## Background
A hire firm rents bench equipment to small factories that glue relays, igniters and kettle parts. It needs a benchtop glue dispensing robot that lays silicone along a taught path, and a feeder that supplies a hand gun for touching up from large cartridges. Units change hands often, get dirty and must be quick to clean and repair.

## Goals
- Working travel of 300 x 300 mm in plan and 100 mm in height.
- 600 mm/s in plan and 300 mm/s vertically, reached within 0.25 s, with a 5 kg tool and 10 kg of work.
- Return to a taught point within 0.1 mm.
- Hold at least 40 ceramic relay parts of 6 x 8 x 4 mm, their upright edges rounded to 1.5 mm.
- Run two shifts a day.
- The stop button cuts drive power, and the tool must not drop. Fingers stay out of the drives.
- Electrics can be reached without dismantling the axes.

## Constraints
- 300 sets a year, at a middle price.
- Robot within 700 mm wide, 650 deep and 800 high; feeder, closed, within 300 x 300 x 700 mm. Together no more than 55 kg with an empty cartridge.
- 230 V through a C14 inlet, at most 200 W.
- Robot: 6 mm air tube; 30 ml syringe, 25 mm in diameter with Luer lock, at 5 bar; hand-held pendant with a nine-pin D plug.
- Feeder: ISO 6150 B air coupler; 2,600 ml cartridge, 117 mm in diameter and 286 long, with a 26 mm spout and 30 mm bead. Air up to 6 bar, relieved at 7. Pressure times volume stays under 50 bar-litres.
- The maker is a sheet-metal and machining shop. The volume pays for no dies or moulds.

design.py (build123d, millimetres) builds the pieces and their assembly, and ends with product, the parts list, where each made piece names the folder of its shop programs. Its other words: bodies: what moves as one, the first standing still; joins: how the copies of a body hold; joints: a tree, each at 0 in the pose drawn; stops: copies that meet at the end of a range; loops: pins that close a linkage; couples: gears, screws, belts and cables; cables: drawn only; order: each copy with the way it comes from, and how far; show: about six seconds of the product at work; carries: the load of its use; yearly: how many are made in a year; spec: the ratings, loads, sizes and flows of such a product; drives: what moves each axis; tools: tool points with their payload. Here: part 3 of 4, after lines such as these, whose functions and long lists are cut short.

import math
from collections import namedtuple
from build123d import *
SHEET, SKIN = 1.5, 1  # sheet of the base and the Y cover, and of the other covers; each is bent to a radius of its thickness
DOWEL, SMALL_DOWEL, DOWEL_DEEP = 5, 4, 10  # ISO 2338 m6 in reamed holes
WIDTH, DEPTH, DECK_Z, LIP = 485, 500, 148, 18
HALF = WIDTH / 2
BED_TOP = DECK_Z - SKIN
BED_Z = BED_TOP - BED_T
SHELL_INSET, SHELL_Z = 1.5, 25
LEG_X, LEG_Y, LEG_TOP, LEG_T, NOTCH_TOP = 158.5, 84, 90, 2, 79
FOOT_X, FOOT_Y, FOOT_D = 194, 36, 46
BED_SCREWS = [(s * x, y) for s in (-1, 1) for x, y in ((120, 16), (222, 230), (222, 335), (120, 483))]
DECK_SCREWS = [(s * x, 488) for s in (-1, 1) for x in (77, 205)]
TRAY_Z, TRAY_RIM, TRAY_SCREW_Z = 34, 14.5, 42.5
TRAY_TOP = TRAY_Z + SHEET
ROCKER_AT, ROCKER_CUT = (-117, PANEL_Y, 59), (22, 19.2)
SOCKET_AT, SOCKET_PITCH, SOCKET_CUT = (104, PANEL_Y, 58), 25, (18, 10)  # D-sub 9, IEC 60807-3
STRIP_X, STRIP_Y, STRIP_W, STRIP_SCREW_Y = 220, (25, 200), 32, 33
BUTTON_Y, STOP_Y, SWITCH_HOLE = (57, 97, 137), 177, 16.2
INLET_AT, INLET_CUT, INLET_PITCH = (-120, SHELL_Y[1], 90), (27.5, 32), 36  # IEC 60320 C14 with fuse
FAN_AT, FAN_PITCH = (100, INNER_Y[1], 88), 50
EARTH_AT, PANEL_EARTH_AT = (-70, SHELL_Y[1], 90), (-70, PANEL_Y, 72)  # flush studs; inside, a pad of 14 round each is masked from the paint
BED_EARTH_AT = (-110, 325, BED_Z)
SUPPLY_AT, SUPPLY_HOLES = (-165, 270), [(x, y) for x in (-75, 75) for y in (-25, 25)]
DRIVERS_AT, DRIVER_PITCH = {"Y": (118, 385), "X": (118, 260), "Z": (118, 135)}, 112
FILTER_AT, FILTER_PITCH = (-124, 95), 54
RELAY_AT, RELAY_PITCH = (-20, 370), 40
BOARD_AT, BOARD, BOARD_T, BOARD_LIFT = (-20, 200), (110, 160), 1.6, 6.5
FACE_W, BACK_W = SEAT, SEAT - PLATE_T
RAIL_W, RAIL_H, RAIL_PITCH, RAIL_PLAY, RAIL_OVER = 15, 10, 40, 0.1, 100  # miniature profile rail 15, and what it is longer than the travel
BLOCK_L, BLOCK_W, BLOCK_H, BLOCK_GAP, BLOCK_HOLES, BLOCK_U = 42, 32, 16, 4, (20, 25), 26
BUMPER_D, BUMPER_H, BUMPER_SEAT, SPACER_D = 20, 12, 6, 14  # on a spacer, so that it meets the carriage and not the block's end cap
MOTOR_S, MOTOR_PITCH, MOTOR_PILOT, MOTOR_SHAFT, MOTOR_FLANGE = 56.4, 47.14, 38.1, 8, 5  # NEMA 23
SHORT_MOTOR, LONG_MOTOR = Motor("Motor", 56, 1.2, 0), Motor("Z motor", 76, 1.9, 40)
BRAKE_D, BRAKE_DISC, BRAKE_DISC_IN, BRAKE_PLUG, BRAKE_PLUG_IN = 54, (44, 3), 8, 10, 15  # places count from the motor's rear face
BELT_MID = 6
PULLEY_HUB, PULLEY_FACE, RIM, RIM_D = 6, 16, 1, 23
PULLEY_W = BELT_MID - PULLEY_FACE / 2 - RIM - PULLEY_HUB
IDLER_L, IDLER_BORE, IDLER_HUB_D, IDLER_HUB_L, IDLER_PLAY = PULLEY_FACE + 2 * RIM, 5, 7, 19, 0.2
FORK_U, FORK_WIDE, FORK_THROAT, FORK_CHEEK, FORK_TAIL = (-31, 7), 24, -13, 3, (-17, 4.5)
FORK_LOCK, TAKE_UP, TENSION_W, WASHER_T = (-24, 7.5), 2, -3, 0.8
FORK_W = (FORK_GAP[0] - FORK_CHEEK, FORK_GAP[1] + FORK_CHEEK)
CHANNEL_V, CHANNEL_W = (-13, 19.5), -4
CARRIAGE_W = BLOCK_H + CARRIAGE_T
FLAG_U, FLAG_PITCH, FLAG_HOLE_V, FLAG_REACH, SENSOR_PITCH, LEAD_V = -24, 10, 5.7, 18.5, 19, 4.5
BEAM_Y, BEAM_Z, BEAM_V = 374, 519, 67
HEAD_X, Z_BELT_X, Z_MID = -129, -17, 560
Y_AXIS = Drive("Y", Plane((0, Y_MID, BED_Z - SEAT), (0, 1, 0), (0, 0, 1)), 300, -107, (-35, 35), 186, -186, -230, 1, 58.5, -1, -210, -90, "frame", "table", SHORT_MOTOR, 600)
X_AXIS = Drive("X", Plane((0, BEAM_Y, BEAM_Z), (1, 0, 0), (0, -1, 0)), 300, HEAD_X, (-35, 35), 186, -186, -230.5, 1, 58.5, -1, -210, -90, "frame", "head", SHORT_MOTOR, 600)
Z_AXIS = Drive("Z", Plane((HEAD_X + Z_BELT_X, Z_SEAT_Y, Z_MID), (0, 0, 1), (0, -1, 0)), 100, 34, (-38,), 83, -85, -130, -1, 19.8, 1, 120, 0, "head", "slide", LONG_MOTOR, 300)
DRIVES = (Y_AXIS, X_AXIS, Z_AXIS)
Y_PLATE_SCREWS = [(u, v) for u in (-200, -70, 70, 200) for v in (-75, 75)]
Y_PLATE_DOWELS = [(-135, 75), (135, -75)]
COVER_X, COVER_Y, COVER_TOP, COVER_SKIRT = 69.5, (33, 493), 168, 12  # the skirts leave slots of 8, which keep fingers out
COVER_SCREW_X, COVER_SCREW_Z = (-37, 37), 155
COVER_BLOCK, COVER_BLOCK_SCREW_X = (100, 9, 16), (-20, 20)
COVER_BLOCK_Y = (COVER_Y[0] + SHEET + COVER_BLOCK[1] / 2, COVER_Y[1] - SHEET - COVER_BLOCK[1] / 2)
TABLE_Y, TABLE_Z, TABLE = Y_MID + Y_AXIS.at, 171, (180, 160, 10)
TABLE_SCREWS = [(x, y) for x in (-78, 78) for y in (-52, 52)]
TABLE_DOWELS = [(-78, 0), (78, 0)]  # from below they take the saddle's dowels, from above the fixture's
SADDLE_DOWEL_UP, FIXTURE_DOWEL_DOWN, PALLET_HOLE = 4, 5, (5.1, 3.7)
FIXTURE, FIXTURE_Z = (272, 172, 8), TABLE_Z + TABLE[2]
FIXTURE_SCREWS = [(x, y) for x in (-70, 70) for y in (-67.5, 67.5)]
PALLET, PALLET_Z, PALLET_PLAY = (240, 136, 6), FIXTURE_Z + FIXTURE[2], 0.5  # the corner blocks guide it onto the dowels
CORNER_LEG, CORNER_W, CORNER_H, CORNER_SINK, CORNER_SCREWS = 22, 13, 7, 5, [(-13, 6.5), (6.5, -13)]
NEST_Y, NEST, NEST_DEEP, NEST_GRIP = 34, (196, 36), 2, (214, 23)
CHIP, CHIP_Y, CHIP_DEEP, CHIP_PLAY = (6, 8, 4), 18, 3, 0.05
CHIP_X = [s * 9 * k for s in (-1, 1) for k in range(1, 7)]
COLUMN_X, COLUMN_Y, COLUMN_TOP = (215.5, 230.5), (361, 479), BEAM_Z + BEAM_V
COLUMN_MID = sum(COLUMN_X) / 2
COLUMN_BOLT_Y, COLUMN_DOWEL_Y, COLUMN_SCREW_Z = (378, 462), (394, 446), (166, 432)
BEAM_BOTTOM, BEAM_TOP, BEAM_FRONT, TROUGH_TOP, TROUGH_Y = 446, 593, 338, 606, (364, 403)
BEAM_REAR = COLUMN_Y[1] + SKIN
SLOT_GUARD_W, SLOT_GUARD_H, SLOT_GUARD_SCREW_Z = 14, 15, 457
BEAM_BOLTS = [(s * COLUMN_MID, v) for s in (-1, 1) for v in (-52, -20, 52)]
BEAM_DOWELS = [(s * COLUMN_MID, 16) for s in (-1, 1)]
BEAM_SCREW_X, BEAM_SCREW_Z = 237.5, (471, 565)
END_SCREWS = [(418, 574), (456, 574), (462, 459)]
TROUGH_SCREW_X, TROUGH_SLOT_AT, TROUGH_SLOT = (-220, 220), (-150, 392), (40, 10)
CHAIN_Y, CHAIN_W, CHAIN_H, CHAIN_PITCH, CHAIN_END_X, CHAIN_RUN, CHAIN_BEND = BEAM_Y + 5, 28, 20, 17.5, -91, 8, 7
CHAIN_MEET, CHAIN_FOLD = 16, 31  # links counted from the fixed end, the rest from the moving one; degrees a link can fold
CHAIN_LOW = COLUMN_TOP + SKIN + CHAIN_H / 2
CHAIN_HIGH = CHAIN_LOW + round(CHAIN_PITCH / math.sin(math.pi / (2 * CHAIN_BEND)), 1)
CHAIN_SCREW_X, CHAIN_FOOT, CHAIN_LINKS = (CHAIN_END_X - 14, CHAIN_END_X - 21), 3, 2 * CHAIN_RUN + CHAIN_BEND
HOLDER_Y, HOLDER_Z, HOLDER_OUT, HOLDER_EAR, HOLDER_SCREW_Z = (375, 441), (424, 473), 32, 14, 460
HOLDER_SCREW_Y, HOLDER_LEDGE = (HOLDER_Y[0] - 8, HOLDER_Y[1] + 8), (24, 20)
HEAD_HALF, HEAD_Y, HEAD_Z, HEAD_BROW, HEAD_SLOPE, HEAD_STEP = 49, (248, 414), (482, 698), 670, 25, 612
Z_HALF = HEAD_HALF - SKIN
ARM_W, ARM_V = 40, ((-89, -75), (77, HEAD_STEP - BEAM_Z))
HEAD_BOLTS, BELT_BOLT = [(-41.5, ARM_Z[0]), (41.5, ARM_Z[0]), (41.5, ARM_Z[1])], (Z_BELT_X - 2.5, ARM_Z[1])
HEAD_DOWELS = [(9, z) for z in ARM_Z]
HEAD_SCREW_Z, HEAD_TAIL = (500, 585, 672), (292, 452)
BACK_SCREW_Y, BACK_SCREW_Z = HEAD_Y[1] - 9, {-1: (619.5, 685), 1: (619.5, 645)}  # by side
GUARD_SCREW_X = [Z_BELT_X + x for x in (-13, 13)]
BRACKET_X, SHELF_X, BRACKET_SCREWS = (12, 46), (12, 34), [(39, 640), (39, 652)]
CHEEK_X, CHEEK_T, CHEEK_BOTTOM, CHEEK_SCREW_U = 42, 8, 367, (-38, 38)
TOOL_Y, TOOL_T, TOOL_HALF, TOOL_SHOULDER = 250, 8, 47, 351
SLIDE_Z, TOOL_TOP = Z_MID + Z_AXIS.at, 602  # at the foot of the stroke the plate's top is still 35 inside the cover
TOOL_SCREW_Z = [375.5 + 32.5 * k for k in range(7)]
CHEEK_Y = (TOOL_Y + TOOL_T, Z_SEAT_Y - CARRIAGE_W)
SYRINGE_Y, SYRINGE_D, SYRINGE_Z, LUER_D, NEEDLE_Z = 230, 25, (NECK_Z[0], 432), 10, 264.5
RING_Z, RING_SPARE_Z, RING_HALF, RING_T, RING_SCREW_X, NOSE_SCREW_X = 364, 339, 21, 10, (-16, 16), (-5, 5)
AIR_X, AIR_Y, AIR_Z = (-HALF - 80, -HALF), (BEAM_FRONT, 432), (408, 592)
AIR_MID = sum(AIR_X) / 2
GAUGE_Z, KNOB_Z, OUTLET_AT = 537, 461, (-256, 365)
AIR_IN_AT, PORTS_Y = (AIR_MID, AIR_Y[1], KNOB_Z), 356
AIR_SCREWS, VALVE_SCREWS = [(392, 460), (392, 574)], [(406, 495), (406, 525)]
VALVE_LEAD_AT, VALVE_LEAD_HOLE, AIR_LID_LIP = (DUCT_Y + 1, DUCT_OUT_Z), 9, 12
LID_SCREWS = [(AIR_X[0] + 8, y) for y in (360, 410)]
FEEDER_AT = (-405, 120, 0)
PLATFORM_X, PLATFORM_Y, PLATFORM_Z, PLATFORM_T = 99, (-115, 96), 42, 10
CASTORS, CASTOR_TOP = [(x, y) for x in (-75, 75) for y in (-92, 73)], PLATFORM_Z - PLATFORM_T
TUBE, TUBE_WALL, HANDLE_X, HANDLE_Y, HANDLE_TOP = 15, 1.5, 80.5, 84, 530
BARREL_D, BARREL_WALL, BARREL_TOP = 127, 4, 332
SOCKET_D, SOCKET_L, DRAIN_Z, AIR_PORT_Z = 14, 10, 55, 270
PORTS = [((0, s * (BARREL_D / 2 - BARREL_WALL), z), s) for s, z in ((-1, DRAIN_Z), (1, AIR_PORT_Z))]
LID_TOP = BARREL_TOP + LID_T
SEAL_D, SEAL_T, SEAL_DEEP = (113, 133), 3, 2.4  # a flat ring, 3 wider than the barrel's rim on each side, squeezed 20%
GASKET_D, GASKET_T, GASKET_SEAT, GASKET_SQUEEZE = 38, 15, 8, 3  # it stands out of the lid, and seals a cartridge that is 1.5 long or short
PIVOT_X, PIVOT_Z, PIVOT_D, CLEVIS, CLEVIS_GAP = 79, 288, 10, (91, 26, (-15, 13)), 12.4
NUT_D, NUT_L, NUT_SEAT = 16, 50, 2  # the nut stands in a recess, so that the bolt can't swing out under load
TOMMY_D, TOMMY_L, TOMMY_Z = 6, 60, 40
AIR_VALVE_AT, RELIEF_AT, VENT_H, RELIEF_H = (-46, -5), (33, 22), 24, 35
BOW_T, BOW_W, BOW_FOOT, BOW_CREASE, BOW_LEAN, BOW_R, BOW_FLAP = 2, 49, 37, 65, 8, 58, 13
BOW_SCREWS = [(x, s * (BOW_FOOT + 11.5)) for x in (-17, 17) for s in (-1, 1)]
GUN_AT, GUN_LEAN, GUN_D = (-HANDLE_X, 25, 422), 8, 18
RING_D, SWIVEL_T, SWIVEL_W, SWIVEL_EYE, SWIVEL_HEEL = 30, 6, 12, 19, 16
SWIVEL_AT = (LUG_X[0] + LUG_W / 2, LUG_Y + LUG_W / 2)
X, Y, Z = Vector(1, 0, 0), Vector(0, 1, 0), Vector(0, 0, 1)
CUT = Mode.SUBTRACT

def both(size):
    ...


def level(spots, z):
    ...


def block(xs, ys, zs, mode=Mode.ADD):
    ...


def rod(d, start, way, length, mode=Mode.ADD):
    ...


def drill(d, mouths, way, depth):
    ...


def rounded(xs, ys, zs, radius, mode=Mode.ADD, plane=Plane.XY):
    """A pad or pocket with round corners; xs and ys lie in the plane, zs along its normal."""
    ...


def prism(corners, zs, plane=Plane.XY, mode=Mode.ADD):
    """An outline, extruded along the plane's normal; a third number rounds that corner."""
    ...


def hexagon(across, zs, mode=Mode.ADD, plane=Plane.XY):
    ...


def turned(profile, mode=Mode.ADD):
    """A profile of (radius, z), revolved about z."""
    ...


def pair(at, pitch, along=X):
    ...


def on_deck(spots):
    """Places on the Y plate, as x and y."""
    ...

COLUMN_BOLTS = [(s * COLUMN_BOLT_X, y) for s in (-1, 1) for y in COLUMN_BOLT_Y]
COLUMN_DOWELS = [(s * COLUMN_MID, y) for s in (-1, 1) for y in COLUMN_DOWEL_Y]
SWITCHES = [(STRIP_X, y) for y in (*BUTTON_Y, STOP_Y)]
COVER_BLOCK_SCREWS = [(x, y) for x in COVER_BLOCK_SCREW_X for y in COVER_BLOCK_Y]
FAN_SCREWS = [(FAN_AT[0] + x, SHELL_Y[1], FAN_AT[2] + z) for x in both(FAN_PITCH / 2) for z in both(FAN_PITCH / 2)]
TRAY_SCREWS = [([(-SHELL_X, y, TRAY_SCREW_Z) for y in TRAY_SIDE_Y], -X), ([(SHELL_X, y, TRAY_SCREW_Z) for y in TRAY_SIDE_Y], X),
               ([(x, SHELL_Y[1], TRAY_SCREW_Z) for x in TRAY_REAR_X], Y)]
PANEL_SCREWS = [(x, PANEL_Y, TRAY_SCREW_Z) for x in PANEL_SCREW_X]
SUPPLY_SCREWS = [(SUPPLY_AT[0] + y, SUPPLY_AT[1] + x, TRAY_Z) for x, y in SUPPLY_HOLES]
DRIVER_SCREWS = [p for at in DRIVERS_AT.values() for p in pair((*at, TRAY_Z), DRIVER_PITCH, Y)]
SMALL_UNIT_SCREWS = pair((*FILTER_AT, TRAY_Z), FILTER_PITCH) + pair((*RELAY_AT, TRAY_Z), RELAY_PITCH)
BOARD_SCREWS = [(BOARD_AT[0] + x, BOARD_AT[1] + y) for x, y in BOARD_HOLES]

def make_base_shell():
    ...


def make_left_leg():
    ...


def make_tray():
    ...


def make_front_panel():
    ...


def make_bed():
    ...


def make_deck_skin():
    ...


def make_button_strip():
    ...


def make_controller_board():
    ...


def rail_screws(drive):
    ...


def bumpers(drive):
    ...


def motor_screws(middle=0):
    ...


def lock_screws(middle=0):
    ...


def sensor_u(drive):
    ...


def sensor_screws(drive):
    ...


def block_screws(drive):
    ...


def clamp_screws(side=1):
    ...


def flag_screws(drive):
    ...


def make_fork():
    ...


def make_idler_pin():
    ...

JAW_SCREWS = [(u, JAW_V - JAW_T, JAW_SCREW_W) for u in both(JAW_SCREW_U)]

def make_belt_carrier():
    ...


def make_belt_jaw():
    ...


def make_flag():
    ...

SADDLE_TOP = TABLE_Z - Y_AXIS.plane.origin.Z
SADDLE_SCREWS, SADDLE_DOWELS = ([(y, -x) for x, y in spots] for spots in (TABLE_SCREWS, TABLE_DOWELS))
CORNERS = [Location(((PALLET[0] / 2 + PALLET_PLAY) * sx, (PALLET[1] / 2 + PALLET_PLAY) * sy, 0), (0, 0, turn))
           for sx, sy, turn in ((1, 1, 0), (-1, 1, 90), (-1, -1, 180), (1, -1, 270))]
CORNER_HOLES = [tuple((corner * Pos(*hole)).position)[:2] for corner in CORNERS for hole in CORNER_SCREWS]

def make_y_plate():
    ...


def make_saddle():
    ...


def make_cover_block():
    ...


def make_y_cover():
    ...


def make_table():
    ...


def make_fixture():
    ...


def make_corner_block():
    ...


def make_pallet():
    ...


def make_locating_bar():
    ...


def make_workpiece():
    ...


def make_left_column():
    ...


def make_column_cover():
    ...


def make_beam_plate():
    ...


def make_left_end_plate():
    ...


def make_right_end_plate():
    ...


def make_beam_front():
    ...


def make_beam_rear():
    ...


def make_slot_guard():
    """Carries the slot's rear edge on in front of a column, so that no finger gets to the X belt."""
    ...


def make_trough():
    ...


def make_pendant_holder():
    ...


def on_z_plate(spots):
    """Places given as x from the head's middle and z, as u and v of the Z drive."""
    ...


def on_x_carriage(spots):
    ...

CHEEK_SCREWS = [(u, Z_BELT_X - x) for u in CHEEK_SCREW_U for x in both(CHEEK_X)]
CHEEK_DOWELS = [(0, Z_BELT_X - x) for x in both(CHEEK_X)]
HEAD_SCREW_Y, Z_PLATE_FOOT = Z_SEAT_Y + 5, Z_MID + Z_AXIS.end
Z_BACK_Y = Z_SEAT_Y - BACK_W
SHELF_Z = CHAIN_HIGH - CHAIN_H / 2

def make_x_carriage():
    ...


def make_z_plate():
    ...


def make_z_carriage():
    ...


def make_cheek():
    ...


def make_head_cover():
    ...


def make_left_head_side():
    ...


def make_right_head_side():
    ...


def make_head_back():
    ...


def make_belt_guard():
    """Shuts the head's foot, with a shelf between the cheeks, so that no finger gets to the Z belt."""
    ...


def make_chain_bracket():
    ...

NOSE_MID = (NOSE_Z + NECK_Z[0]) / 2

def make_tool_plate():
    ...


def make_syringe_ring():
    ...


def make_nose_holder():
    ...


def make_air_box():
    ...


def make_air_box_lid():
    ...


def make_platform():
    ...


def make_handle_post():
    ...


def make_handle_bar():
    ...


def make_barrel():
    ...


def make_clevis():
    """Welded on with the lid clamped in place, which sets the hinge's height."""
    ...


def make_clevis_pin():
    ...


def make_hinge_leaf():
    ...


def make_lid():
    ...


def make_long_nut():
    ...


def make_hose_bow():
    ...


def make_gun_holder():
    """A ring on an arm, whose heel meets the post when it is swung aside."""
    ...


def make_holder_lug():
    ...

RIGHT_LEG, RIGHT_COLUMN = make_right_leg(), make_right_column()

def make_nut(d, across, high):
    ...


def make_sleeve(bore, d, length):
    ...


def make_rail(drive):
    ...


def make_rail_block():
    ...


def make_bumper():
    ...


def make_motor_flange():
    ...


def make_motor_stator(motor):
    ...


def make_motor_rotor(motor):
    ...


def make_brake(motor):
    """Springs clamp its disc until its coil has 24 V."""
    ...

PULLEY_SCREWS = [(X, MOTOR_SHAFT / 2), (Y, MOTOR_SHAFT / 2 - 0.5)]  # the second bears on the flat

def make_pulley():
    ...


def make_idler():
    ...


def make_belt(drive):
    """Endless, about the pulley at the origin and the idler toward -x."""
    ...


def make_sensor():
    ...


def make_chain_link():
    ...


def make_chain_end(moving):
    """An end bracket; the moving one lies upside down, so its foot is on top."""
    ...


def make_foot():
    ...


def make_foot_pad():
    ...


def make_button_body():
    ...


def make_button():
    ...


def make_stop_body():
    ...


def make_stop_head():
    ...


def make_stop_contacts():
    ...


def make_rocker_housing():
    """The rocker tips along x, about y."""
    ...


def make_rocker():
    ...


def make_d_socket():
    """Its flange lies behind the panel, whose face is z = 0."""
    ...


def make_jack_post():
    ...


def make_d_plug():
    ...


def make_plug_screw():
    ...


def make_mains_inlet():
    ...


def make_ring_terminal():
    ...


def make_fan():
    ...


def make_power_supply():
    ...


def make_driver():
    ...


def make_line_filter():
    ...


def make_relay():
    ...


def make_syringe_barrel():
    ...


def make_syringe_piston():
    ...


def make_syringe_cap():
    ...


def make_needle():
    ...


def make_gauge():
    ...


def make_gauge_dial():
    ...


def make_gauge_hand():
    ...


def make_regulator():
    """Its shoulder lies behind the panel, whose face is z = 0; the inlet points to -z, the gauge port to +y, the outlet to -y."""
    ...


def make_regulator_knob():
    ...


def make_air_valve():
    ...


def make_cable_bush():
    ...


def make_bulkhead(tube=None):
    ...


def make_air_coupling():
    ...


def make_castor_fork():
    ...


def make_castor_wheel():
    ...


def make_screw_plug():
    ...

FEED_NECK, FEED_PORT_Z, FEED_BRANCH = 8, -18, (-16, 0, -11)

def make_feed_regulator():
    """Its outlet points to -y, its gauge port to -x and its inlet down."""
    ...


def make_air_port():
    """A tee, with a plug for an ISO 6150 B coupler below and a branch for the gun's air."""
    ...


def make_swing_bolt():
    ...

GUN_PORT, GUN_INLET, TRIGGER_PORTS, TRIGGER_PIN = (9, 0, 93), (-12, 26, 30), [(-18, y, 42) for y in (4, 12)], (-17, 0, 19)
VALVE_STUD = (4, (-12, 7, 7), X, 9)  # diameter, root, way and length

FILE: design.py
def make_lid_fitting(high):
    """The vent cock or the relief valve."""
    with BuildPart() as fitting:
        rod(10, (0, 0, 0), -Z, 10)
        hexagon(12, (0, 20))
        turned([(0, 20), (4.5, 20), (4.5, high - 3), (5.5, high - 3), (5.5, high), (0, high)])
        drill(5, [(0, 0, -10)], Z, high + 10)
        rod(8, (-3, 0, 10), -X, 4)  # the spindle's boss, or the vent
        drill(4, [(-7, 0, 10)], X, 4.1)
    return fitting.part


def make_silencer():
    with BuildPart() as silencer:
        turned([(r, VENT_H + z) for r, z in ((1.5, -5), (2.5, -5), (2.5, 0), (4.5, 0), (4, 11), (3, 12), (0, 12), (0, 10), (1.5, 10))])
    return silencer.part


def make_valve_lever():
    with BuildPart() as lever:
        prism([(-7, 6), (-11, 6), (-14, 20), (-14, 38, 1), (-10, 38, 1), (-10, 20), (-7, 14)], both(3.5), Plane.XZ)
        rod(3.9, (-7, 0, 10), X, 4)
    return lever.part


def make_gun_body():
    with BuildPart() as body:
        turned([(0, -62), (6, -62), (GUN_D / 2, -58), (GUN_D / 2, 0), (11, 0), (11, 34), (5, 38), (0, 38)])
        block(both(14), both(5), (24, 32))
        for x in both(11):
            rod(5.5, (x, 0, 32), Z, 24)
        rod(3, (0, 0, 38), Z, 26)
        drill(6, [(0, 0, -62)], Z, 6)
        rod(*VALVE_STUD, CUT)
        rod(14, GUN_INLET, -Z, 20)  # the hose's elbow
        rod(10, (0, 0, 16), Vector(*GUN_INLET[:2]), math.hypot(*GUN_INLET[:2]))
    return body.part


def make_gun_cylinder():
    with BuildPart() as cylinder:
        rounded(both(14), both(12), (56, 84), 4)
        rod(9, GUN_PORT, -Z, 9)
        drill(6, [GUN_PORT], -Z, 5)
        drill(3, [(0, 0, 56)], Z, 8)
    return cylinder.part


def make_gun_nozzle():
    with BuildPart() as nozzle:
        turned([(0.6, -110), (1.2, -110), (4.5, -72), (4.5, -62), (3, -62), (3, -56), (2, -56)])
    return nozzle.part


def make_gun_gland():
    with BuildPart() as gland:
        hexagon(11, (38, 47))
        drill(3, [(0, 0, 38)], Z, 9)
    return gland.part


def make_gun_valve():
    """The trigger's 3/2 valve: air from the first port passes to the second while the trigger is pulled, and is let out when it springs back."""
    with BuildPart() as valve:
        block((-22, -14), (4, 12), (4, 32))
        block((-22, -14), (0, 16), (32, TRIGGER_PORTS[0][2]))
        block((-14, -3), (4, 12), (4, 10))  # its saddle and stud on the gun
        drill(22, [(0, 0, 0)], Z, 10)
        rod(*VALVE_STUD)
        rod(3, Vector(TRIGGER_PIN) + Y * 4, -Y, 7.5)
        drill(4, TRIGGER_PORTS, -Z, 6)
    return valve.part


def make_gun_trigger():
    with BuildPart() as trigger:
        block((-22, -14.5), both(3.5), (2, 22))
        block((-22, -20.5), both(3), (-18, 2))
        drill(3.1, [Vector(TRIGGER_PIN) - Y * 4], Y, 8)
    return trigger.part


# Assembly: each step gives the copies' places, the body that carries them, and the way they come from

PLACES, BODIES, JOINS, ORDER = {}, {"frame": []}, [], []
HERE = Location()


def copies(piece, places, body="frame"):
    known = PLACES.setdefault(piece, [])
    names = [f"{piece}-{len(known) + k + 1}" for k in range(len(places))]
    known += places
    BODIES.setdefault(body, []).extend(names)
    return names


def put(steps, names, way, travel=150):
    """way is one direction, or a list of moves from the place outward."""
    steps.append({"put": names, "path": [list(move) for move in way]} if isinstance(way, list) else {"put": names, "from": list(way), "travel": travel})
    return names


def fit(steps, piece, places, way, body="frame", travel=150):
    return put(steps, copies(piece, places, body), way, travel)


def fit_unit(steps, parts, place, way, travel=150):
    """The parts of a bought unit, as (piece, body), in one step."""
    return put(steps, [copies(piece, [place], body)[0] for piece, body in parts], way, travel)


def fit_whole(steps, pieces, place, way, body="frame"):
    """A bought unit whose parts all stand on one body."""
    names = fit_unit(steps, [(piece, body) for piece in pieces], place, way)
    for name, other in zip(names[1:], names):
        join([name], other, "press")  # they come screwed, riveted or pressed together, as their maker does it
    return names


def facing(point, way, across=None):
    return Plane(origin=point, x_dir=across, z_dir=way).location


def screw(steps, piece, seats, way, body="frame", frame=HERE, travel=40):
    """Screws, nuts or dowels on the given seats, their heads toward way."""
    places = [frame * facing(seat, way) for seat in seats]
    return fit(steps, piece, places, Plane(places[0]).z_dir, body, travel)


def join(names, other, how):
    JOINS.extend([name, other, how] for name in names)


def group(steps, name, inner, way, travel=200):
    """Builds the inner steps aside, and puts them in as one."""
    steps.append({"group": name, "steps": inner})
    put(steps, ["@" + name], way, travel)


def ways(drive):
    return drive.plane.x_dir, drive.plane.y_dir, drive.plane.z_dir


PARTS = {drive.name: {} for drive in DRIVES}  # the copies that each drive's couples and stops name


def fit_belt_drive(steps, drive):
    """Every screw of the drives and carriages goes in with medium threadlocker."""
    frame, (u, v, w), body, parts = drive.plane.location, ways(drive), drive.fixed, PARTS[drive.name]
    rotor, wheel, unit = f"{drive.name} rotor", f"{drive.name} idler", drive.stepper.name
    at = frame * Pos(drive.motor, 0, BACK_W)
    parts["stator"], parts["rotor"] = copies(f"{unit} stator", [at * Rot(Z=drive.plug)], body) + copies(f"{unit} rotor", [at], rotor)
    motor = [parts["stator"], parts["rotor"], *copies(f"{unit} flange", [at], body)]
    if drive.stepper.brake:
        motor += copies("Z brake", [at], body) + copies("Z brake disc", [at * Pos(Z=-drive.stepper.length - BRAKE_DISC_IN)], rotor)
    put(steps, motor, -w)
    screw(steps, "Cap screw M4x12", level(motor_screws(drive.motor), BACK_W - MOTOR_FLANGE), -Z, body, frame, 70)

    # The endless belt is laid round idler and pulley before the fork goes over the idler, and all go in as one
    loop, hub, at = [], frame * Pos(drive.motor, 0, PULLEY_W), frame * Pos(drive.idler, 0, 0)
    parts["idler"], _ = fit_unit(loop, [("Idler", wheel), ("Idler hub", body)], at * Pos(Z=BELT_MID - IDLER_HUB_L / 2), w)
    parts["pulley"], = fit(loop, "Pulley", [hub], w, rotor)
    parts["belt"], = copies("Z belt" if drive is Z_AXIS else "Long belt", [frame * Pos(drive.motor, 0, BELT_MID)], body)
    loop.append({"put": [parts["belt"]], "in_place": "wound"})
    for way, r in PULLEY_SCREWS:  # they are tightened later, through the key hole in the plate's edge
        screw(loop, "Set screw M3x4", [way * (r + 4) + Z * PULLEY_HUB / 2], way, rotor, hub)
    fit(loop, "Fork", [at], -u, body)
    fit(loop, "Idler pin", [at * Pos(Z=FORK_W[0])], -w, body)
    fit(loop, "E-clip 4", [at * Pos(Z=FORK_W[1])], -u, body, 60)
    group(steps, f"{drive.name} belt", loop, w)
    screw(steps, "Washer M4", level(lock_screws(), FORK_TAIL[1]), Z, body, at)
    screw(steps, "Cap screw M4x16", level(lock_screws(), FORK_TAIL[1] + WASHER_T), Z, body, at)
    screw(steps, "Cap screw M4x20", [(drive.end, 0, TENSION_W)], -X, body, frame)  # draws the belt to 55 N, on Z to 40; the two above then lock the fork
    fit(steps, "Home sensor", [frame * Pos(sensor_u(drive), drive.sensor_v, FACE_W)], w, body)
    screw(steps, "Button screw M3x8", level(sensor_screws(drive), FACE_W + 3), Z, body, frame)


def fit_guides(steps, drive):
    frame, (u, v, w), parts = drive.plane.location, ways(drive), PARTS[drive.name]
    clamp = frame * Pos(drive.at, 0, 0) * Rot(Z=90 - 90 * drive.side)
    fit(steps, "Belt carrier", [clamp], w, drive.moving)
    parts["jaw"], = fit(steps, "Belt jaw", [clamp], w, drive.moving)
    screw(steps, "Cap screw M3x12", JAW_SCREWS, -Y, drive.moving, clamp, 100)
    fit(steps, "Z rail" if drive is Z_AXIS else "Long rail", [frame * Pos(0, rail, 0) for rail in drive.rails], w, drive.fixed)
    screw(steps, "Cap screw M3x12", level(rail_screws(drive), RAIL_H - 4.5), Z, drive.fixed, frame)
    places = [frame * Pos(drive.at + s, rail, 0) for rail in drive.rails for s in both(BLOCK_U)]
    fit(steps, "Rail block", places, u * drive.home, drive.moving, 200)
    screw(steps, "Bumper spacer", level(bumpers(drive), 0), Z, drive.fixed, frame)
    parts["bumpers"] = screw(steps, "Bumper", level(bumpers(drive), BLOCK_H), Z, drive.fixed, frame)
    screw(steps, "Cap screw M6x30", level(bumpers(drive), BLOCK_H + BUMPER_SEAT), Z, drive.fixed, frame)


def begin_carriage(piece, drive):
    steps, at, w = [], drive.plane.location * Pos(X=drive.at), drive.plane.z_dir
    name = PARTS[drive.name]["carriage"] = fit(steps, piece, [at], w, drive.moving)[0]
    fit(steps, "Flag", [at * Pos(FLAG_U, drive.sensor_v)], -w, drive.moving)
    screw(steps, "Button screw M3x6", level(flag_screws(drive), BLOCK_H - SKIN), -Z, drive.moving, at)
    return steps, at, name


def fit_carriage(steps, inner, drive):
    at = drive.plane.location * Pos(X=drive.at)
    group(steps, f"{drive.name} carriage", inner, drive.plane.z_dir)
    screw(steps, "Cap screw M3x12", level(block_screws(drive), CARRIAGE_W - 4.5), Z, drive.moving, at, 60)
    screw(steps, "Cap screw M3x8", level(clamp_screws(drive.side), CARRIAGE_W - 3.3), Z, drive.moving, at, 60)


def fit_base():
    shell, = fit(ORDER, "Base shell", [HERE], Z)
    feet = []
    for turn in (HERE, Pos(Y=DEPTH) * Rot(Z=180)):
        for piece, s in (("Left leg", -1), ("Right leg", 1)):
            leg, at = [], turn * Pos(s * FOOT_X, FOOT_Y)
            name, = fit(leg, piece, [turn], Z)
            join(fit(leg, "Weld nut M10", [at * Pos(Z=SHELL_Z + LEG_T)], Z), name, "weld")
            join([name], shell, "weld")
            group(ORDER, f"leg {len(feet) + 1}", leg, -Z)
            feet.append(at)
    join(fit(ORDER, "Earth stud", [facing(EARTH_AT, -Y)], Y), shell, "press")
    for k, at in enumerate(feet):
        foot = []
        fit_unit(foot, [("Foot", "frame"), ("Foot pad", "frame")], at, Z)
        fit(foot, "Thin nut M10", [at * Pos(Z=SHELL_Z - 5)], Z)
        group(ORDER, f"foot {k + 1}", foot, -Z)


def fit_deck():
    deck, drive, skin = [], [], []
    bed, = fit(deck, "Bed", [HERE], Z)
    # Dowels are a transition fit, and are set with retaining compound in the piece that they are joined to
    join(screw(deck, "Dowel 5x20", level(on_deck(Y_PLATE_DOWELS), BED_Z + DOWEL_DEEP - 1), -Z), bed, "press")
    join(screw(deck, "Dowel 5x20", level(COLUMN_DOWELS, BED_Z + 0.5), Z), bed, "press")
    fit(drive, "Y plate", [Y_AXIS.plane.location], Z)
    fit_belt_drive(drive, Y_AXIS)
    fit_guides(drive, Y_AXIS)
    group(deck, "Y drive", drive, -Z)
    screw(deck, "Cap screw M5x20", level(Y_PLATE_SCREWS, BACK_W), -Z, frame=Y_AXIS.plane.location)
    fit(skin, "Deck skin", [HERE], Z)
    fit(skin, "Button strip", [HERE], Z)
    top = DECK_Z + SKIN
    for y, name in zip(BUTTON_Y, ("start", "pause", "reset")):
        fit_unit(skin, [("Button body", "frame"), ("Lit button" if name == "start" else "Button", name)], Pos(STRIP_X, y, top), Z)
    fit_unit(skin, [("Stop body", "frame"), ("Stop head", "stop")], Pos(STRIP_X, STOP_Y, top), Z)
    screw(skin, "Switch nut", level(SWITCHES, BED_TOP), -Z)
    fit(skin, "Stop contacts", [Pos(STRIP_X, STOP_Y, top)], -Z)
    group(deck, "skin", skin, Z)
    screw(deck, "Button screw M3x8", [*level(DECK_SCREWS, DECK_Z), (STRIP_X, STRIP_SCREW_Y, top)], Z)
    fit(deck, "Left column", [HERE], Z)
    fit(deck, "Right column", [HERE], Z)
    screw(deck, "Cap screw M8x30", level(COLUMN_BOLTS, BED_Z), -Z)
    group(ORDER, "deck", deck, Z)
    screw(ORDER, "Cap screw M6x10", level(BED_SCREWS, BED_Z - SHEET), -Z, travel=130)

def fit_table():
    steps, at, saddle = begin_carriage("Saddle", Y_AXIS)
    join(screw(steps, "Dowel 5x16", level(SADDLE_DOWELS, SADDLE_TOP + SADDLE_DOWEL_UP - 16), Z, "table", at), saddle, "press")
    fit_carriage(ORDER, steps, Y_AXIS)
    fit(ORDER, "Cover block", [Pos(0, y, DECK_Z) for y in COVER_BLOCK_Y], Z)
    screw(ORDER, "Cap screw M3x20", level(COVER_BLOCK_SCREWS, DECK_Z + COVER_BLOCK[2] - 5), Z)
    fit(ORDER, "Y cover", [HERE], Z)
    for y, way in zip(COVER_Y, (-Y, Y)):
        screw(ORDER, "Button screw M4x8", [(x, y, COVER_SCREW_Z) for x in COVER_SCREW_X], way)
    at = Pos(Y=TABLE_Y)
    fit(ORDER, "Table", [at * Pos(Z=TABLE_Z)], Z, "table")
    screw(ORDER, "Cap screw M5x16", level(TABLE_SCREWS, FIXTURE_Z - 5.5), Z, "table", at)
    fixture, = fit(ORDER, "Fixture", [at * Pos(Z=FIXTURE_Z)], Z, "table")
    join(screw(ORDER, "Dowel 5x16", level(TABLE_DOWELS, FIXTURE_Z - FIXTURE_DOWEL_DOWN), Z, "table", at), fixture, "press")  # they locate the pallet too
    screw(ORDER, "Cap screw M4x12", level(FIXTURE_SCREWS, PALLET_Z - 4.3), Z, "table", at)
    fit(ORDER, "Corner block", [at * Pos(Z=PALLET_Z) * corner for corner in CORNERS], Z, "table")
    screw(ORDER, "Black screw M4x10", level(CORNER_HOLES, PALLET_Z + CORNER_H - CORNER_SINK), Z, "table", at)
    pallet, = fit(ORDER, "Pallet", [at * Pos(Z=PALLET_Z)], Z, "table")
    join([pallet], fixture, "rests")
    nest = at * Pos(0, NEST_Y, PALLET_Z + PALLET[2] - NEST_DEEP)
    join(fit(ORDER, "Locating bar", [nest], Z, "table"), pallet, "rests")
    loaded = [(x, CHIP_Y) for x in CHIP_X] + [(x, -CHIP_Y) for x in CHIP_X if -30 < x < 50]
    join(fit(ORDER, "Workpiece", [nest * Pos(*spot, NEST_DEEP - CHIP_DEEP) for spot in loaded], Z, "table"), pallet, "rests")


def chain_pins(travel=0):
    """The link pins, a pitch apart, from the fixed end round the bend to the head. The bend rolls on by half of the head's travel."""
    r, bend = (CHAIN_HIGH - CHAIN_LOW) / 2, CHAIN_RUN * CHAIN_PITCH + travel / 2

    def track(s):
        turn = min(max((s - bend) / r, 0), math.pi)
        return CHAIN_END_X + min(s, bend) - max(s - bend - math.pi * r, 0) + r * math.sin(turn), CHAIN_LOW + r - r * math.cos(turn)

    for _ in range(4):
        run = [0]
        while len(run) <= CHAIN_LINKS:
            s = run[-1]
            for _ in range(4):
                s += CHAIN_PITCH - math.dist(track(run[-1]), track(s))
            run.append(s)
        bend += (CHAIN_END_X + travel - track(run[-1])[0]) / 2
    return [Vector(x, CHAIN_Y, z) for x, z in map(track, run)]


def chain_slopes(travel=0):
    pins = chain_pins(travel)
    return [math.degrees(math.atan2(abs(b.Z - a.Z), b.X - a.X)) for a, b in zip(pins, pins[1:])]


def chain_folds(travel=0):
    """The fold at each link's own pin, which is the one toward its end bracket."""
    slopes = [0, *chain_slopes(travel), 180]
    return [slopes[pin + 1] - slopes[pin] for pin in LINK_PINS]


LINKS = [f"link {k + 1}" for k in range(CHAIN_LINKS)]
LINK_PINS = [k + (k >= CHAIN_MEET) for k in range(CHAIN_LINKS)]


def fit_chain():
    pins = chain_pins()
    fit(ORDER, "Fixed chain end", [Pos(pins[0] - X * CHAIN_PITCH)], Z)
    screw(ORDER, "Button screw M3x10", [(x, CHAIN_Y, COLUMN_TOP + SKIN + CHAIN_FOOT) for x in CHAIN_SCREW_X], Z)
    for body, pin, slope in zip(LINKS, pins, chain_slopes()):  # the cheeks spring open over the pins
        ORDER.append({"put": copies("Chain link", [Pos(pin) * Rot(Y=-slope)], body), "in_place": "opened"})
    ORDER.append({"put": copies("Moving chain end", [Pos(pins[-1]) * Rot(Y=180)], "head"), "in_place": "opened"})


def fit_bridge():
    frame, drive = X_AXIS.plane.location, []
    for dowel, column in zip(screw(ORDER, "Dowel 5x20", level(BEAM_DOWELS, BACK_W - DOWEL_DEEP + 1), Z, frame=frame), ("Left column-1", "Right column-1")):
        join([dowel], column, "press")
    fit(drive, "Beam plate", [frame], -Y)
    fit_belt_drive(drive, X_AXIS)
    fit_guides(drive, X_AXIS)
    group(ORDER, "X drive", drive, -Y)
    screw(ORDER, "Cap screw M6x25", level(BEAM_BOLTS, FACE_W), Z, frame=frame)
    fit(ORDER, "Slot guard", [Pos(X=x) for x in both(COLUMN_MID)], -Y)
    screw(ORDER, "Button screw M3x6", [(x, BEAM_Y - FACE_W - SKIN, SLOT_GUARD_SCREW_Z) for x in both(COLUMN_MID)], -Y)
    steps, at, carriage = begin_carriage("X carriage", X_AXIS)
    join(screw(steps, "Dowel 5x16", level(on_x_carriage(HEAD_DOWELS), ARM_W - DOWEL_DEEP + 1), Z, "head", at), carriage, "press")
    fit_carriage(ORDER, steps, X_AXIS)
    for s, side in ((-1, "Left"), (1, "Right")):
        fit(ORDER, "Column cover", [Pos(Y=sum(COLUMN_Y) / 2) * Rot(Z=90 - 90 * s)], X * s)
        fit(ORDER, f"{side} end plate", [HERE], X * s)
        screw(ORDER, "Cap screw M5x16", [(s * (HALF - 5.5), y, z) for y, z in END_SCREWS], X * s)
    for y, way in ((COLUMN_Y[0] - SKIN, -Y), (BEAM_REAR, Y)):
        screw(ORDER, "Button screw M3x6", [(x, y, z) for x in both(COLUMN_MID) for z in COLUMN_SCREW_Z], way)
    fit(ORDER, "Trough", [HERE], Z)
    screw(ORDER, "Button screw M3x6", [(x, CHAIN_Y, COLUMN_TOP + SKIN) for x in TROUGH_SCREW_X], Z)
    fit(ORDER, "Trough grommet", [Pos(*TROUGH_SLOT_AT, COLUMN_TOP)], Z)
    fit_chain()
    fit(ORDER, "Pendant holder", [HERE], X)
    screw(ORDER, "Button screw M3x6", [(HALF + SKIN, y, HOLDER_SCREW_Z) for y in HOLDER_SCREW_Y], X)


def fit_beam_covers():
    """Both come off with the head in place: the front one slides out to the right, between the carriage's arms."""
    for piece, y, way, way_in in (("Beam front", BEAM_FRONT, -Y, X), ("Beam rear", BEAM_REAR, Y, Y)):
        fit(ORDER, piece, [HERE], way_in, travel=WIDTH + 50)
        screw(ORDER, "Button screw M3x6", [(x, y, z) for x in both(BEAM_SCREW_X) for z in BEAM_SCREW_Z], way)


HEAD = Pos(X=HEAD_X)
SYRINGE = HEAD * Pos(Y=SYRINGE_Y)


def fit_head():
    frame, drive, cover, back, tool = Z_AXIS.plane.location, [], [], [], []
    fit(drive, "Z plate", [frame], -Y, "head")
    fit(drive, "Chain bracket", [HEAD], Y, "head")
    screw(drive, "Button screw M4x8", [(x, Z_BACK_Y + SHEET, z) for x, z in BRACKET_SCREWS], Y, "head", HEAD, 70)
    join(screw(drive, "Clinch nut M3", [(x, CHAIN_Y, SHELF_Z - SHEET) for x in CHAIN_SCREW_X], -Z, "head"), "Chain bracket-1", "press")
    fit_belt_drive(drive, Z_AXIS)
    group(ORDER, "Z drive", drive, -Y)
    screw(ORDER, "Cap screw M5x16", level(on_z_plate(HEAD_BOLTS), FACE_W - 5.5) + level(on_z_plate([BELT_BOLT]), CHANNEL_W), Z, "head", frame)
    screw(ORDER, "Button screw M3x6", [(x, CHAIN_Y, SHELF_Z + CHAIN_FOOT) for x in CHAIN_SCREW_X], Z, "head")
    fit_guides(ORDER, Z_AXIS)
    steps, at, carriage = begin_carriage("Z carriage", Z_AXIS)
    join(screw(steps, "Dowel 4x16", level(CHEEK_DOWELS, CARRIAGE_W + DOWEL_DEEP - 1 - 16), Z, "slide", at), carriage, "press")
    for x in both(CHEEK_X):
        cheek, = fit(steps, "Cheek", [HEAD * Pos(X=x)], -Y, "slide")
        join(screw(steps, "Dowel 4x16", [(x, CHEEK_Y[0] + DOWEL_DEEP - 1, SLIDE_Z)], -Y, "slide", HEAD), cheek, "press")
    screw(steps, "Button screw M4x20", level(CHEEK_SCREWS, BLOCK_H), -Z, "slide", at)
    fit_carriage(ORDER, steps, Z_AXIS)
    fit(ORDER, "Belt guard", [HEAD], -Z, "head", 120)
    screw(ORDER, "Button screw M3x6", [(x, HEAD_SCREW_Y, Z_PLATE_FOOT - SKIN) for x in GUARD_SCREW_X], -Z, "head", HEAD)
    fit(tool, "Tool plate", [HEAD], -Y, "slide")
    fit(tool, "Syringe ring", [SYRINGE * Pos(Z=RING_Z)], -Y, "slide")
    fit(tool, "Nose holder", [SYRINGE * Pos(Z=NOSE_MID)], -Y, "slide")
    screw(tool, "Button screw M3x16", [(x, CHEEK_Y[0], RING_Z) for x in RING_SCREW_X] + [(x, CHEEK_Y[0], NOSE_MID) for x in NOSE_SCREW_X], Y, "slide", HEAD)
    group(ORDER, "tool holder", tool, -Y)
    screw(ORDER, "Cap screw M4x12", [(x, TOOL_Y + 4.2, z) for x in both(CHEEK_X) for z in TOOL_SCREW_Z], -Y, "slide", HEAD)
    name, = fit(cover, "Head cover", [HEAD], -Y, "head")
    join(fit(cover, "Left head side", [HEAD], -X, "head") + fit(cover, "Right head side", [HEAD], X, "head"), name, "weld")
    group(ORDER, "head cover", cover, -Y)
    name, = fit(back, "Head back", [HEAD], Y, "head")
    for s in (-1, 1):
        join(screw(back, "Clinch nut M3", [(s * (Z_HALF - SKIN), BACK_SCREW_Y, z) for z in BACK_SCREW_Z[s]], X * -s, "head", HEAD), name, "press")
    group(ORDER, "head back", back, Y)
    for s in (-1, 1):
        spots = [(HEAD_SCREW_Y, z) for z in HEAD_SCREW_Z] + [(BACK_SCREW_Y, z) for z in BACK_SCREW_Z[s]]
        screw(ORDER, "Button screw M3x6", [(s * HEAD_HALF, y, z) for y, z in spots], X * s, "head", HEAD)
    barrel, piston, _, needle = fit_unit(ORDER, [(piece, "slide") for piece in ("Syringe barrel", "Syringe piston", "Syringe cap", "Needle")], SYRINGE, Z)
    join([piston, needle], barrel, "press")  # the piston fits tightly, and the needle is screwed into the Luer lock
    screw(ORDER, "Set screw M4x6", [(0, -SYRINGE_D / 2 - 6, RING_Z)], -Y, "slide", SYRINGE)
    screw(ORDER, "Set screw M3x4", [(0, -LUER_D / 2 - 4, NOSE_MID)], -Y, "slide", SYRINGE)


def fit_air_box():
    box, lid = [], []
    fit(box, "Air box", [HERE], -X)
    knob, gauge = (facing((AIR_MID, AIR_Y[0], z), -Y, X) for z in (KNOB_Z, GAUGE_Z))
    fit(box, "Regulator", [knob], [Y * 25, X * -100])
    fit(box, "Regulator nut", [knob], -Y)
    fit(box, "Regulator knob", [knob], -Y, "knob")
    fit_whole(box, ("Gauge", "Gauge dial", "Gauge hand"), gauge, -Y)
    fit(box, "Gauge nut", [gauge * Pos(Z=-SKIN - 4)], [Y * 36, X * -100])
    for piece, point, way, aside in (("Bulkhead", (*OUTLET_AT, AIR_Z[1]), Z, [Y * 40]), ("Air inlet", AIR_IN_AT, Y, [])):
        screw(box, piece, [point], way)
        fit(box, "Bulkhead nut", [facing(Vector(point) - way * SKIN, -way)], [way * -11, *aside, X * -100])
    join(fit(box, "Air coupling", [Pos(*OUTLET_AT, AIR_Z[1])], Z), "Bulkhead-1", "press")
    group(ORDER, "air box", box, -X)
    screw(ORDER, "Button screw M4x8", [(AIR_X[1] - SKIN, y, z) for y, z in AIR_SCREWS], -X, travel=100)
    join(fit(ORDER, "Cable bush", [facing((AIR_X[1] - SKIN, *VALVE_LEAD_AT), -X)], [X * -16, Z * 30, X * -100]), "Left end plate-1", "press")
    fit(ORDER, "Air valve", [HERE], -X)
    screw(ORDER, "Cap screw M3x30", [(AIR_X[1] - SKIN - 22, y, z) for y, z in VALVE_SCREWS], -X, travel=100)
    name, = fit(lid, "Air box lid", [HERE], -X)
    for z, way in zip(AIR_Z, (Z, -Z)):
        join(screw(lid, "Clinch nut M3", [Vector(*spot, z) + way * 2 * SKIN for spot in LID_SCREWS], way), name, "press")
    group(ORDER, "air box lid", lid, -X)
    for z, way in zip(AIR_Z, (-Z, Z)):
        screw(ORDER, "Button screw M3x6", level(LID_SCREWS, z), way)


ROCKER, SOCKET, INLET = facing(ROCKER_AT, -Y, Z), facing(SOCKET_AT, -Y, X), facing(INLET_AT, Y, -X)
SUPPLY = Pos(*SUPPLY_AT, TRAY_TOP) * Rot(Z=-90)
BOARD_Z, EARTH_STACK, TOOTHED_T, LUG_T = TRAY_TOP + BOARD_LIFT, 4.5, 0.5, 0.8
Lug = namedtuple("Lug", "seat way tail")  # each takes one wire
MAINS_LUG, SUPPLY_LUG, TO_PANEL_LUG, TO_BED_LUG = STUD_LUGS = [Lug(Vector(EARTH_AT) - Y * (SHEET + k * EARTH_STACK), -Y, tail) for k, tail in enumerate((-X, -Z, X, Z))]
PANEL_LUG, BED_LUG = Lug(Vector(PANEL_EARTH_AT) + Y * SHEET, Y, X), Lug(Vector(BED_EARTH_AT), -Z, Y)


def fit_earth(steps, lug, fastener="Nut M4"):
    """A toothed washer bites into the bare metal, the lug lies on it, and a nut or screw of its own clamps both."""
    screw(steps, "Toothed washer M4", [lug.seat], lug.way)
    fit(steps, "Ring terminal", [facing(lug.seat + lug.way * TOOTHED_T, lug.way, lug.way.cross(lug.tail))], lug.way, travel=30)
    screw(steps, fastener, [lug.seat + lug.way * (TOOTHED_T + LUG_T)], lug.way)


def fit_electrics():
    fit(ORDER, "Mains inlet", [INLET], Y)
    screw(ORDER, "Button screw M3x8", [p + Y * 3 for p in pair(INLET_AT, INLET_PITCH)], Y)
    screw(ORDER, "Nut M3", [p - Y * SHEET for p in pair(INLET_AT, INLET_PITCH)], -Y)
    for lug in STUD_LUGS:  # the incoming earth lies lowest
        fit_earth(ORDER, lug)
    fit_earth(ORDER, BED_LUG, "Button screw M4x8")
    fit(ORDER, "Fan", [facing(FAN_AT, -Y, X)], -Z)
    screw(ORDER, "Cap screw M4x30", FAN_SCREWS, Y)
    screw(ORDER, "Nut M4", [(x, FAN_AT[1] - 25, z) for x, _, z in FAN_SCREWS], -Y)

    tray, panel = [], []
    name, = fit(tray, "Tray", [HERE], Z)
    for mouths, way in (*TRAY_SCREWS, (PANEL_SCREWS, -Y)):
        join(screw(tray, "Clinch nut M3", [Vector(m) - way * 2 * SHEET for m in mouths], -way), name, "press")
    join(screw(tray, "Clinch nut M3", SMALL_UNIT_SCREWS, -Z) + screw(tray, "Clinch nut M4", DRIVER_SCREWS, -Z), name, "press")
    join(fit(tray, "Standoff", [Pos(*spot, TRAY_Z) for spot in BOARD_SCREWS], -Z), name, "press")
    fit(tray, "Power supply", [SUPPLY], Z)
    screw(tray, "Button screw M4x5", SUPPLY_SCREWS, -Z)
    fit(tray, "Stepper driver", [Pos(*at, TRAY_TOP) for at in DRIVERS_AT.values()], Z)
    screw(tray, "Button screw M4x8", [p + Z * (SHEET + 4) for p in DRIVER_SCREWS], Z)
    fit(tray, "Line filter", [Pos(*FILTER_AT, TRAY_TOP)], Z)
    fit(tray, "Stop relay", [Pos(*RELAY_AT, TRAY_TOP)], Z)
    screw(tray, "Button screw M3x6", [p + Z * (SHEET + 1.5) for p in SMALL_UNIT_SCREWS], Z)
    fit(tray, "Controller board", [Pos(*BOARD_AT, BOARD_Z)], Z)
    screw(tray, "Button screw M3x6", level(BOARD_SCREWS, BOARD_Z + BOARD_T), Z)
    name, = fit(panel, "Front panel", [HERE], -Y)
    join(fit_unit(panel, [("Rocker housing", "frame"), ("Rocker", "rocker")], ROCKER, -Y)[:1], name, "snap")
    join(fit(panel, "Panel stud", [facing(PANEL_EARTH_AT, Y)], -Y), name, "press")
    fit_earth(panel, PANEL_LUG)
    fit(panel, "D socket", [SOCKET], Y)
    screw(panel, "Jack post", pair(SOCKET_AT, SOCKET_PITCH), -Y)
    group(tray, "front panel", panel, -Y)
    screw(tray, "Button screw M3x6", PANEL_SCREWS, -Y)
    group(ORDER, "tray", tray, -Z)
    for mouths, way in TRAY_SCREWS:
        screw(ORDER, "Button screw M3x6", mouths, way)
    fit(ORDER, "D plug", [SOCKET], -Y)
    screw(ORDER, "Plug screw", pair(SOCKET_AT, SOCKET_PITCH), -Y)


FEEDER = Pos(*FEEDER_AT)
GUN = FEEDER * Pos(*GUN_AT) * Rot(Y=GUN_LEAN)
ON_LID = FEEDER * Pos(Z=LID_TOP)
FEED = FEEDER * Pos(PORTS[1][0]) * Pos(0, SOCKET_L + FEED_NECK + 20, -FEED_PORT_Z)
FEED_INLET = FEED * Pos(Z=-34)


def fit_feeder():
    steps, pot, air, lid = [], [], [], []
    platform, = fit(steps, "Platform", [FEEDER], Z)
    barrel, = fit(pot, "Barrel", [FEEDER], Z)
    for s in (-1, 1):
        join(fit(pot, "Clevis", [FEEDER * Pos(Z=PIVOT_Z) * Rot(Z=90 - 90 * s)], X * s), barrel, "weld")
    for point, s in PORTS:
        join(screw(pot, "Weld socket", [point], Y * s, frame=FEEDER), barrel, "weld")
    group(steps, "barrel", pot, Z)
    join([barrel], platform, "weld")  # all round: the platform is the barrel's floor
    posts = fit(steps, "Handle post", [FEEDER * Pos(s * HANDLE_X, HANDLE_Y, PLATFORM_Z) * Rot(Z=90 + 90 * s) for s in (-1, 1)], Z)
    join(posts, platform, "weld")
    join(posts, *fit(steps, "Handle bar", [FEEDER * facing((-HANDLE_X, HANDLE_Y, HANDLE_TOP - TUBE / 2), X, -Z)], Z), "weld")
    join(fit(steps, "Holder lug", [GUN], Y), posts[0], "weld")
    for spot in CASTORS:
        fit_whole(steps, ("Castor fork", "Castor wheel"), FEEDER * Pos(*spot), -Z)
    screw(steps, "Drain plug", [Vector(PORTS[0][0]) - Y * SOCKET_L], -Y, frame=FEEDER)  # every fitting's thread is sealed with PTFE tape
    fit_unit(air, [("Feed regulator", "frame"), ("Feed knob", "feed knob")], FEED, Y)
    fit_whole(air, ("Feed gauge", "Gauge dial", "Gauge hand"), FEED * facing((-44, 0, FEED_PORT_Z), -X, -Y), -X)
    group(steps, "air set", air, Y)  # behind the barrel
    fit(steps, "Air port", [FEED_INLET], -Z, travel=40)
    join(fit(steps, "Cartridge", [FEEDER], Z, travel=320), platform, "rests")
    name, = fit(lid, "Lid", [FEEDER * Pos(Z=BARREL_TOP)], Z, "lid")
    join(fit(lid, "Lid seal", [FEEDER * Pos(Z=BARREL_TOP + SEAL_DEEP - SEAL_T)], -Z, "lid"), name, "press")
    join(fit(lid, "Spout gasket", [FEEDER * Pos(Z=BARREL_TOP + GASKET_SEAT - GASKET_T)], -Z, "lid"), name, "press")
    fit(lid, "Hinge leaf", [FEEDER * Pos(-PIVOT_X, 0, PIVOT_Z)], -Z, "lid")
    screw(lid, "Cap screw M8x25", [(-PIVOT_X, 0, -8)], Z, "lid", ON_LID)
    cock, silencer, _ = fit_unit(lid, [("Lid fitting", "lid"), ("Silencer", "lid"), ("Valve lever", "air cock")], ON_LID * Pos(*AIR_VALVE_AT), Z)
    join([silencer], cock, "press")
    fit(lid, "Relief valve", [ON_LID * Pos(*RELIEF_AT)], Z, "lid")
    _, valve, regulator, ring = fit_unit(lid, [("Outlet lever", "glue cock"), *[(piece, "lid") for piece in ("Outlet valve", "Pilot regulator", "Release ring")]], ON_LID, Z)
    join([valve, ring], regulator, "press")
    fit(lid, "Hose bow", [ON_LID], Z, "lid")
    screw(lid, "Cap screw M4x12", level(BOW_SCREWS, BOW_T), Z, "lid", ON_LID, 20)
    group(steps, "lid", lid, Z)
    fit(steps, "Swing bolt", [FEEDER * Pos(PIVOT_X, 0, PIVOT_Z)], X, "swing bolt")
    for s in (-1, 1):
        at = FEEDER * Pos(s * PIVOT_X, 0, PIVOT_Z)
        fit(steps, "Clevis pin", [at * facing((0, -CLEVIS[1] / 2, 0), Y)], -Y)
        fit(steps, "E-clip 8", [at * facing((0, CLEVIS[1] / 2, 0), Y, X * -s)], X * s)
    nut, at = [], ON_LID * Pos(PIVOT_X, 0, -NUT_SEAT)
    name, = fit(nut, "Long nut", [at], Z, "long nut")
    join(screw(nut, "Tommy bar", [(0, TOMMY_L / 2, TOMMY_Z)], -Y, "long nut", at, 70), name, "press")
    group(steps, "long nut", nut, Z)
    holder, = fit(steps, "Gun holder", [GUN], -Plane(GUN).x_dir, "holder")
    screw(steps, "Wave washer M6", [(*SWIVEL_AT, 0)], Z, frame=GUN)
    screw(steps, "Cap screw M6x20", [(*SWIVEL_AT, 0.5)], Z, frame=GUN)
    screw(steps, "Lock nut M6", [(*SWIVEL_AT, -2 * SWIVEL_T)], -Z, frame=GUN)
    pieces = ("Gun body", "Gun cylinder", "Gun ring", "Gun nozzle", "Gun gland", "Gun valve")
    body, cylinder, ring, *rest, _ = fit_unit(steps, [*[(piece, "holder") for piece in pieces], ("Gun trigger", "trigger")], GUN, Plane(GUN).z_dir)
    join([cylinder, *rest], body, "press")  # they come screwed together
    join([ring], cylinder, "press")
    join([body], holder, "rests")
    group(ORDER, "feeder", steps, -X)


for stage in (fit_base, fit_deck, fit_table, fit_bridge, fit_head, fit_air_box, fit_beam_covers, fit_electrics, fit_feeder):
    stage()


def placed(piece, shape):
    return [place * shape for place in PLACES[piece]]


if __name__ == "__main__":
    assembly = Compound(children=[
        *placed("Base shell", make_base_shell()),  # Base shell
        *placed("Left leg", make_left_leg()),  # Left leg
        *placed("Right leg", RIGHT_LEG),  # Right leg
        *placed("Tray", make_tray()),  # Tray
        *placed("Front panel", make_front_panel()),  # Front panel
        *placed("Bed", make_bed()),  # Bed
        *placed("Deck skin", make_deck_skin()),  # Deck skin
        *placed("Button strip", make_button_strip()),  # Button strip
        *placed("Controller board", make_controller_board()),  # Controller board
        *placed("Y plate", make_y_plate()),  # Y plate
        *placed("Saddle", make_saddle()),  # Saddle
        *placed("Cover block", make_cover_block()),  # Cover block
        *placed("Y cover", make_y_cover()),  # Y cover
        *placed("Table", make_table()),  # Table
        *placed("Fixture", make_fixture()),  # Fixture
        *placed("Corner block", make_corner_block()),  # Corner block
        *placed("Pallet", make_pallet()),  # Pallet
        *placed("Locating bar", make_locating_bar()),  # Locating bar
        *placed("Fork", make_fork()),  # Fork
        *placed("Idler pin", make_idler_pin()),  # Idler pin
        *placed("Belt carrier", make_belt_carrier()),  # Belt carrier
        *placed("Belt jaw", make_belt_jaw()),  # Belt jaw
        *placed("Flag", make_flag()),  # Flag
        *placed("Left column", make_left_column()),  # Left column
        *placed("Right column", RIGHT_COLUMN),  # Right column
        *placed("Column cover", make_column_cover()),  # Column cover
        *placed("Beam plate", make_beam_plate()),  # Beam plate
        *placed("Left end plate", make_left_end_plate()),  # Left end plate
        *placed("Right end plate", make_right_end_plate()),  # Right end plate
        *placed("Beam front", make_beam_front()),  # Beam front
        *placed("Beam rear", make_beam_rear()),  # Beam rear
        *placed("Slot guard", make_slot_guard()),  # Slot guard
        *placed("Trough", make_trough()),  # Trough
        *placed("Pendant holder", make_pendant_holder()),  # Pendant holder
        *placed("X carriage", make_x_carriage()),  # X carriage
        *placed("Z plate", make_z_plate()),  # Z plate
        *placed("Z carriage", make_z_carriage()),  # Z carriage
        *placed("Cheek", make_cheek()),  # Cheek
        *placed("Head cover", make_head_cover()),  # Head cover
        *placed("Left head side", make_left_head_side()),  # Left head side
        *placed("Right head side", make_right_head_side()),  # Right head side
        *placed("Head back", make_head_back()),  # Head back
        *placed("Belt guard", make_belt_guard()),  # Belt guard
        *placed("Chain bracket", make_chain_bracket()),  # Chain bracket
        *placed("Tool plate", make_tool_plate()),  # Tool plate
        *placed("Syringe ring", make_syringe_ring()),  # Syringe ring
        *placed("Nose holder", make_nose_holder()),  # Nose holder
        *placed("Air box", make_air_box()),  # Air box
        *placed("Air box lid", make_air_box_lid()),  # Air box lid
        *placed("Platform", make_platform()),  # Platform
        *placed("Handle post", make_handle_post()),  # Handle post
        *placed("Handle bar", make_handle_bar()),  # Handle bar
        *placed("Barrel", make_barrel()),  # Barrel
        *placed("Clevis", make_clevis()),  # Clevis
        *placed("Clevis pin", make_clevis_pin()),  # Clevis pin
        *placed("Hinge leaf", make_hinge_leaf()),  # Hinge leaf
        *placed("Lid", make_lid()),  # Lid
        *placed("Long nut", make_long_nut()),  # Long nut
        *placed("Hose bow", make_hose_bow()),  # Hose bow
        *placed("Gun holder", make_gun_holder()),  # Gun holder
        *placed("Holder lug", make_holder_lug()),  # Holder lug
        *placed("Long rail", make_rail(X_AXIS)),  # Long rail
        *placed("Z rail", make_rail(Z_AXIS)),  # Z rail
        *placed("Rail block", make_rail_block()),  # Rail block
        *placed("Bumper", make_bumper()),  # Bumper
        *placed("Bumper spacer", make_sleeve(6.4, SPACER_D, BLOCK_H)),  # Bumper spacer
        *placed("Motor stator", make_motor_stator(SHORT_MOTOR)),  # Motor stator
        *placed("Motor rotor", make_motor_rotor(SHORT_MOTOR)),  # Motor rotor
        *placed("Motor flange", make_motor_flange()),  # Motor flange
        *placed("Z motor stator", make_motor_stator(LONG_MOTOR)),  # Z motor stator
        *placed("Z motor rotor", make_motor_rotor(LONG_MOTOR)),  # Z motor rotor
        *placed("Z motor flange", make_motor_flange()),  # Z motor flange
        *placed("Z brake", make_brake(LONG_MOTOR)),  # Z brake
        *placed("Z brake disc", make_sleeve(MOTOR_SHAFT, *BRAKE_DISC)),  # Z brake disc
        *placed("Pulley", make_pulley()),  # Pulley
        *placed("Idler", make_idler()),  # Idler
        *placed("Idler hub", make_sleeve(IDLER_BORE, IDLER_HUB_D, IDLER_HUB_L)),  # Idler hub
        *placed("Long belt", make_belt(X_AXIS)),  # Long belt
        *placed("Z belt", make_belt(Z_AXIS)),  # Z belt
        *placed("Home sensor", make_sensor()),  # Home sensor
        *placed("Chain link", make_chain_link()),  # Chain link
        *placed("Fixed chain end", make_chain_end(False)),  # Fixed chain end
        *placed("Moving chain end", make_chain_end(True)),  # Moving chain end
        *placed("Foot", make_foot()),  # Foot
        *placed("Foot pad", make_foot_pad()),  # Foot pad
        *placed("Button body", make_button_body()),  # Button body
        *placed("Button", make_button()),  # Button
        *placed("Lit button", make_button()),  # Lit button
        *placed("Switch nut", make_nut(16, 18, 3)),  # Switch nut
        *placed("Stop body", make_stop_body()),  # Stop body
        *placed("Stop head", make_stop_head()),  # Stop head
        *placed("Stop contacts", make_stop_contacts()),  # Stop contacts
        *placed("Rocker housing", make_rocker_housing()),  # Rocker housing
        *placed("Rocker", make_rocker()),  # Rocker
        *placed("D socket", make_d_socket()),  # D socket
        *placed("Jack post", make_jack_post()),  # Jack post
        *placed("D plug", make_d_plug()),  # D plug
        *placed("Plug screw", make_plug_screw()),  # Plug screw
        *placed("Mains inlet", make_mains_inlet()),  # Mains inlet
        *placed("Ring terminal", make_ring_terminal()),  # Ring terminal
        *placed("Fan", make_fan()),  # Fan
        *placed("Power supply", make_power_supply()),  # Power supply
        *placed("Stepper driver", make_driver()),  # Stepper driver
        *placed("Line filter", make_line_filter()),  # Line filter
        *placed("Stop relay", make_relay()),  # Stop relay
        *placed("Syringe barrel", make_syringe_barrel()),  # Syringe barrel
        *placed("Syringe piston", make_syringe_piston()),  # Syringe piston

        *placed("Syringe cap", make_syringe_cap()),  # Syringe cap
        *placed("Needle", make_needle()),  # Needle
        *placed("Gauge", make_gauge()),  # Gauge
        *placed("Gauge dial", make_gauge_dial()),  # Gauge dial
        *placed("Gauge hand", make_gauge_hand()),  # Gauge hand
        *placed("Gauge nut", make_sleeve(40, 46, 4)),  # Gauge nut
        *placed("Regulator", make_regulator()),  # Regulator
        *placed("Regulator knob", make_regulator_knob()),  # Regulator knob
        *placed("Regulator nut", make_nut(30, 35, 6)),  # Regulator nut
        *placed("Air valve", make_air_valve()),  # Air valve
        *placed("Cable bush", make_cable_bush()),  # Cable bush
        *placed("Bulkhead", make_bulkhead()),  # Bulkhead
        *placed("Air inlet", make_bulkhead(6)),  # Air inlet
        *placed("Air coupling", make_air_coupling()),  # Air coupling
        *placed("Bulkhead nut", make_nut(12, 14, 4)),  # Bulkhead nut
        *placed("Workpiece", make_workpiece()),  # Workpiece
        *placed("Castor fork", make_castor_fork()),  # Castor fork
        *placed("Castor wheel", make_castor_wheel()),  # Castor wheel
        *placed("Drain plug", make_screw_plug()),  # Drain plug
        *placed("Feed regulator", make_feed_regulator()),  # Feed regulator
        *placed("Feed knob", make_regulator_knob()),  # Feed knob
        *placed("Feed gauge", make_gauge()),  # Feed gauge
        *placed("Air port", make_air_port()),  # Air port
        *placed("Swing bolt", make_swing_bolt()),  # Swing bolt
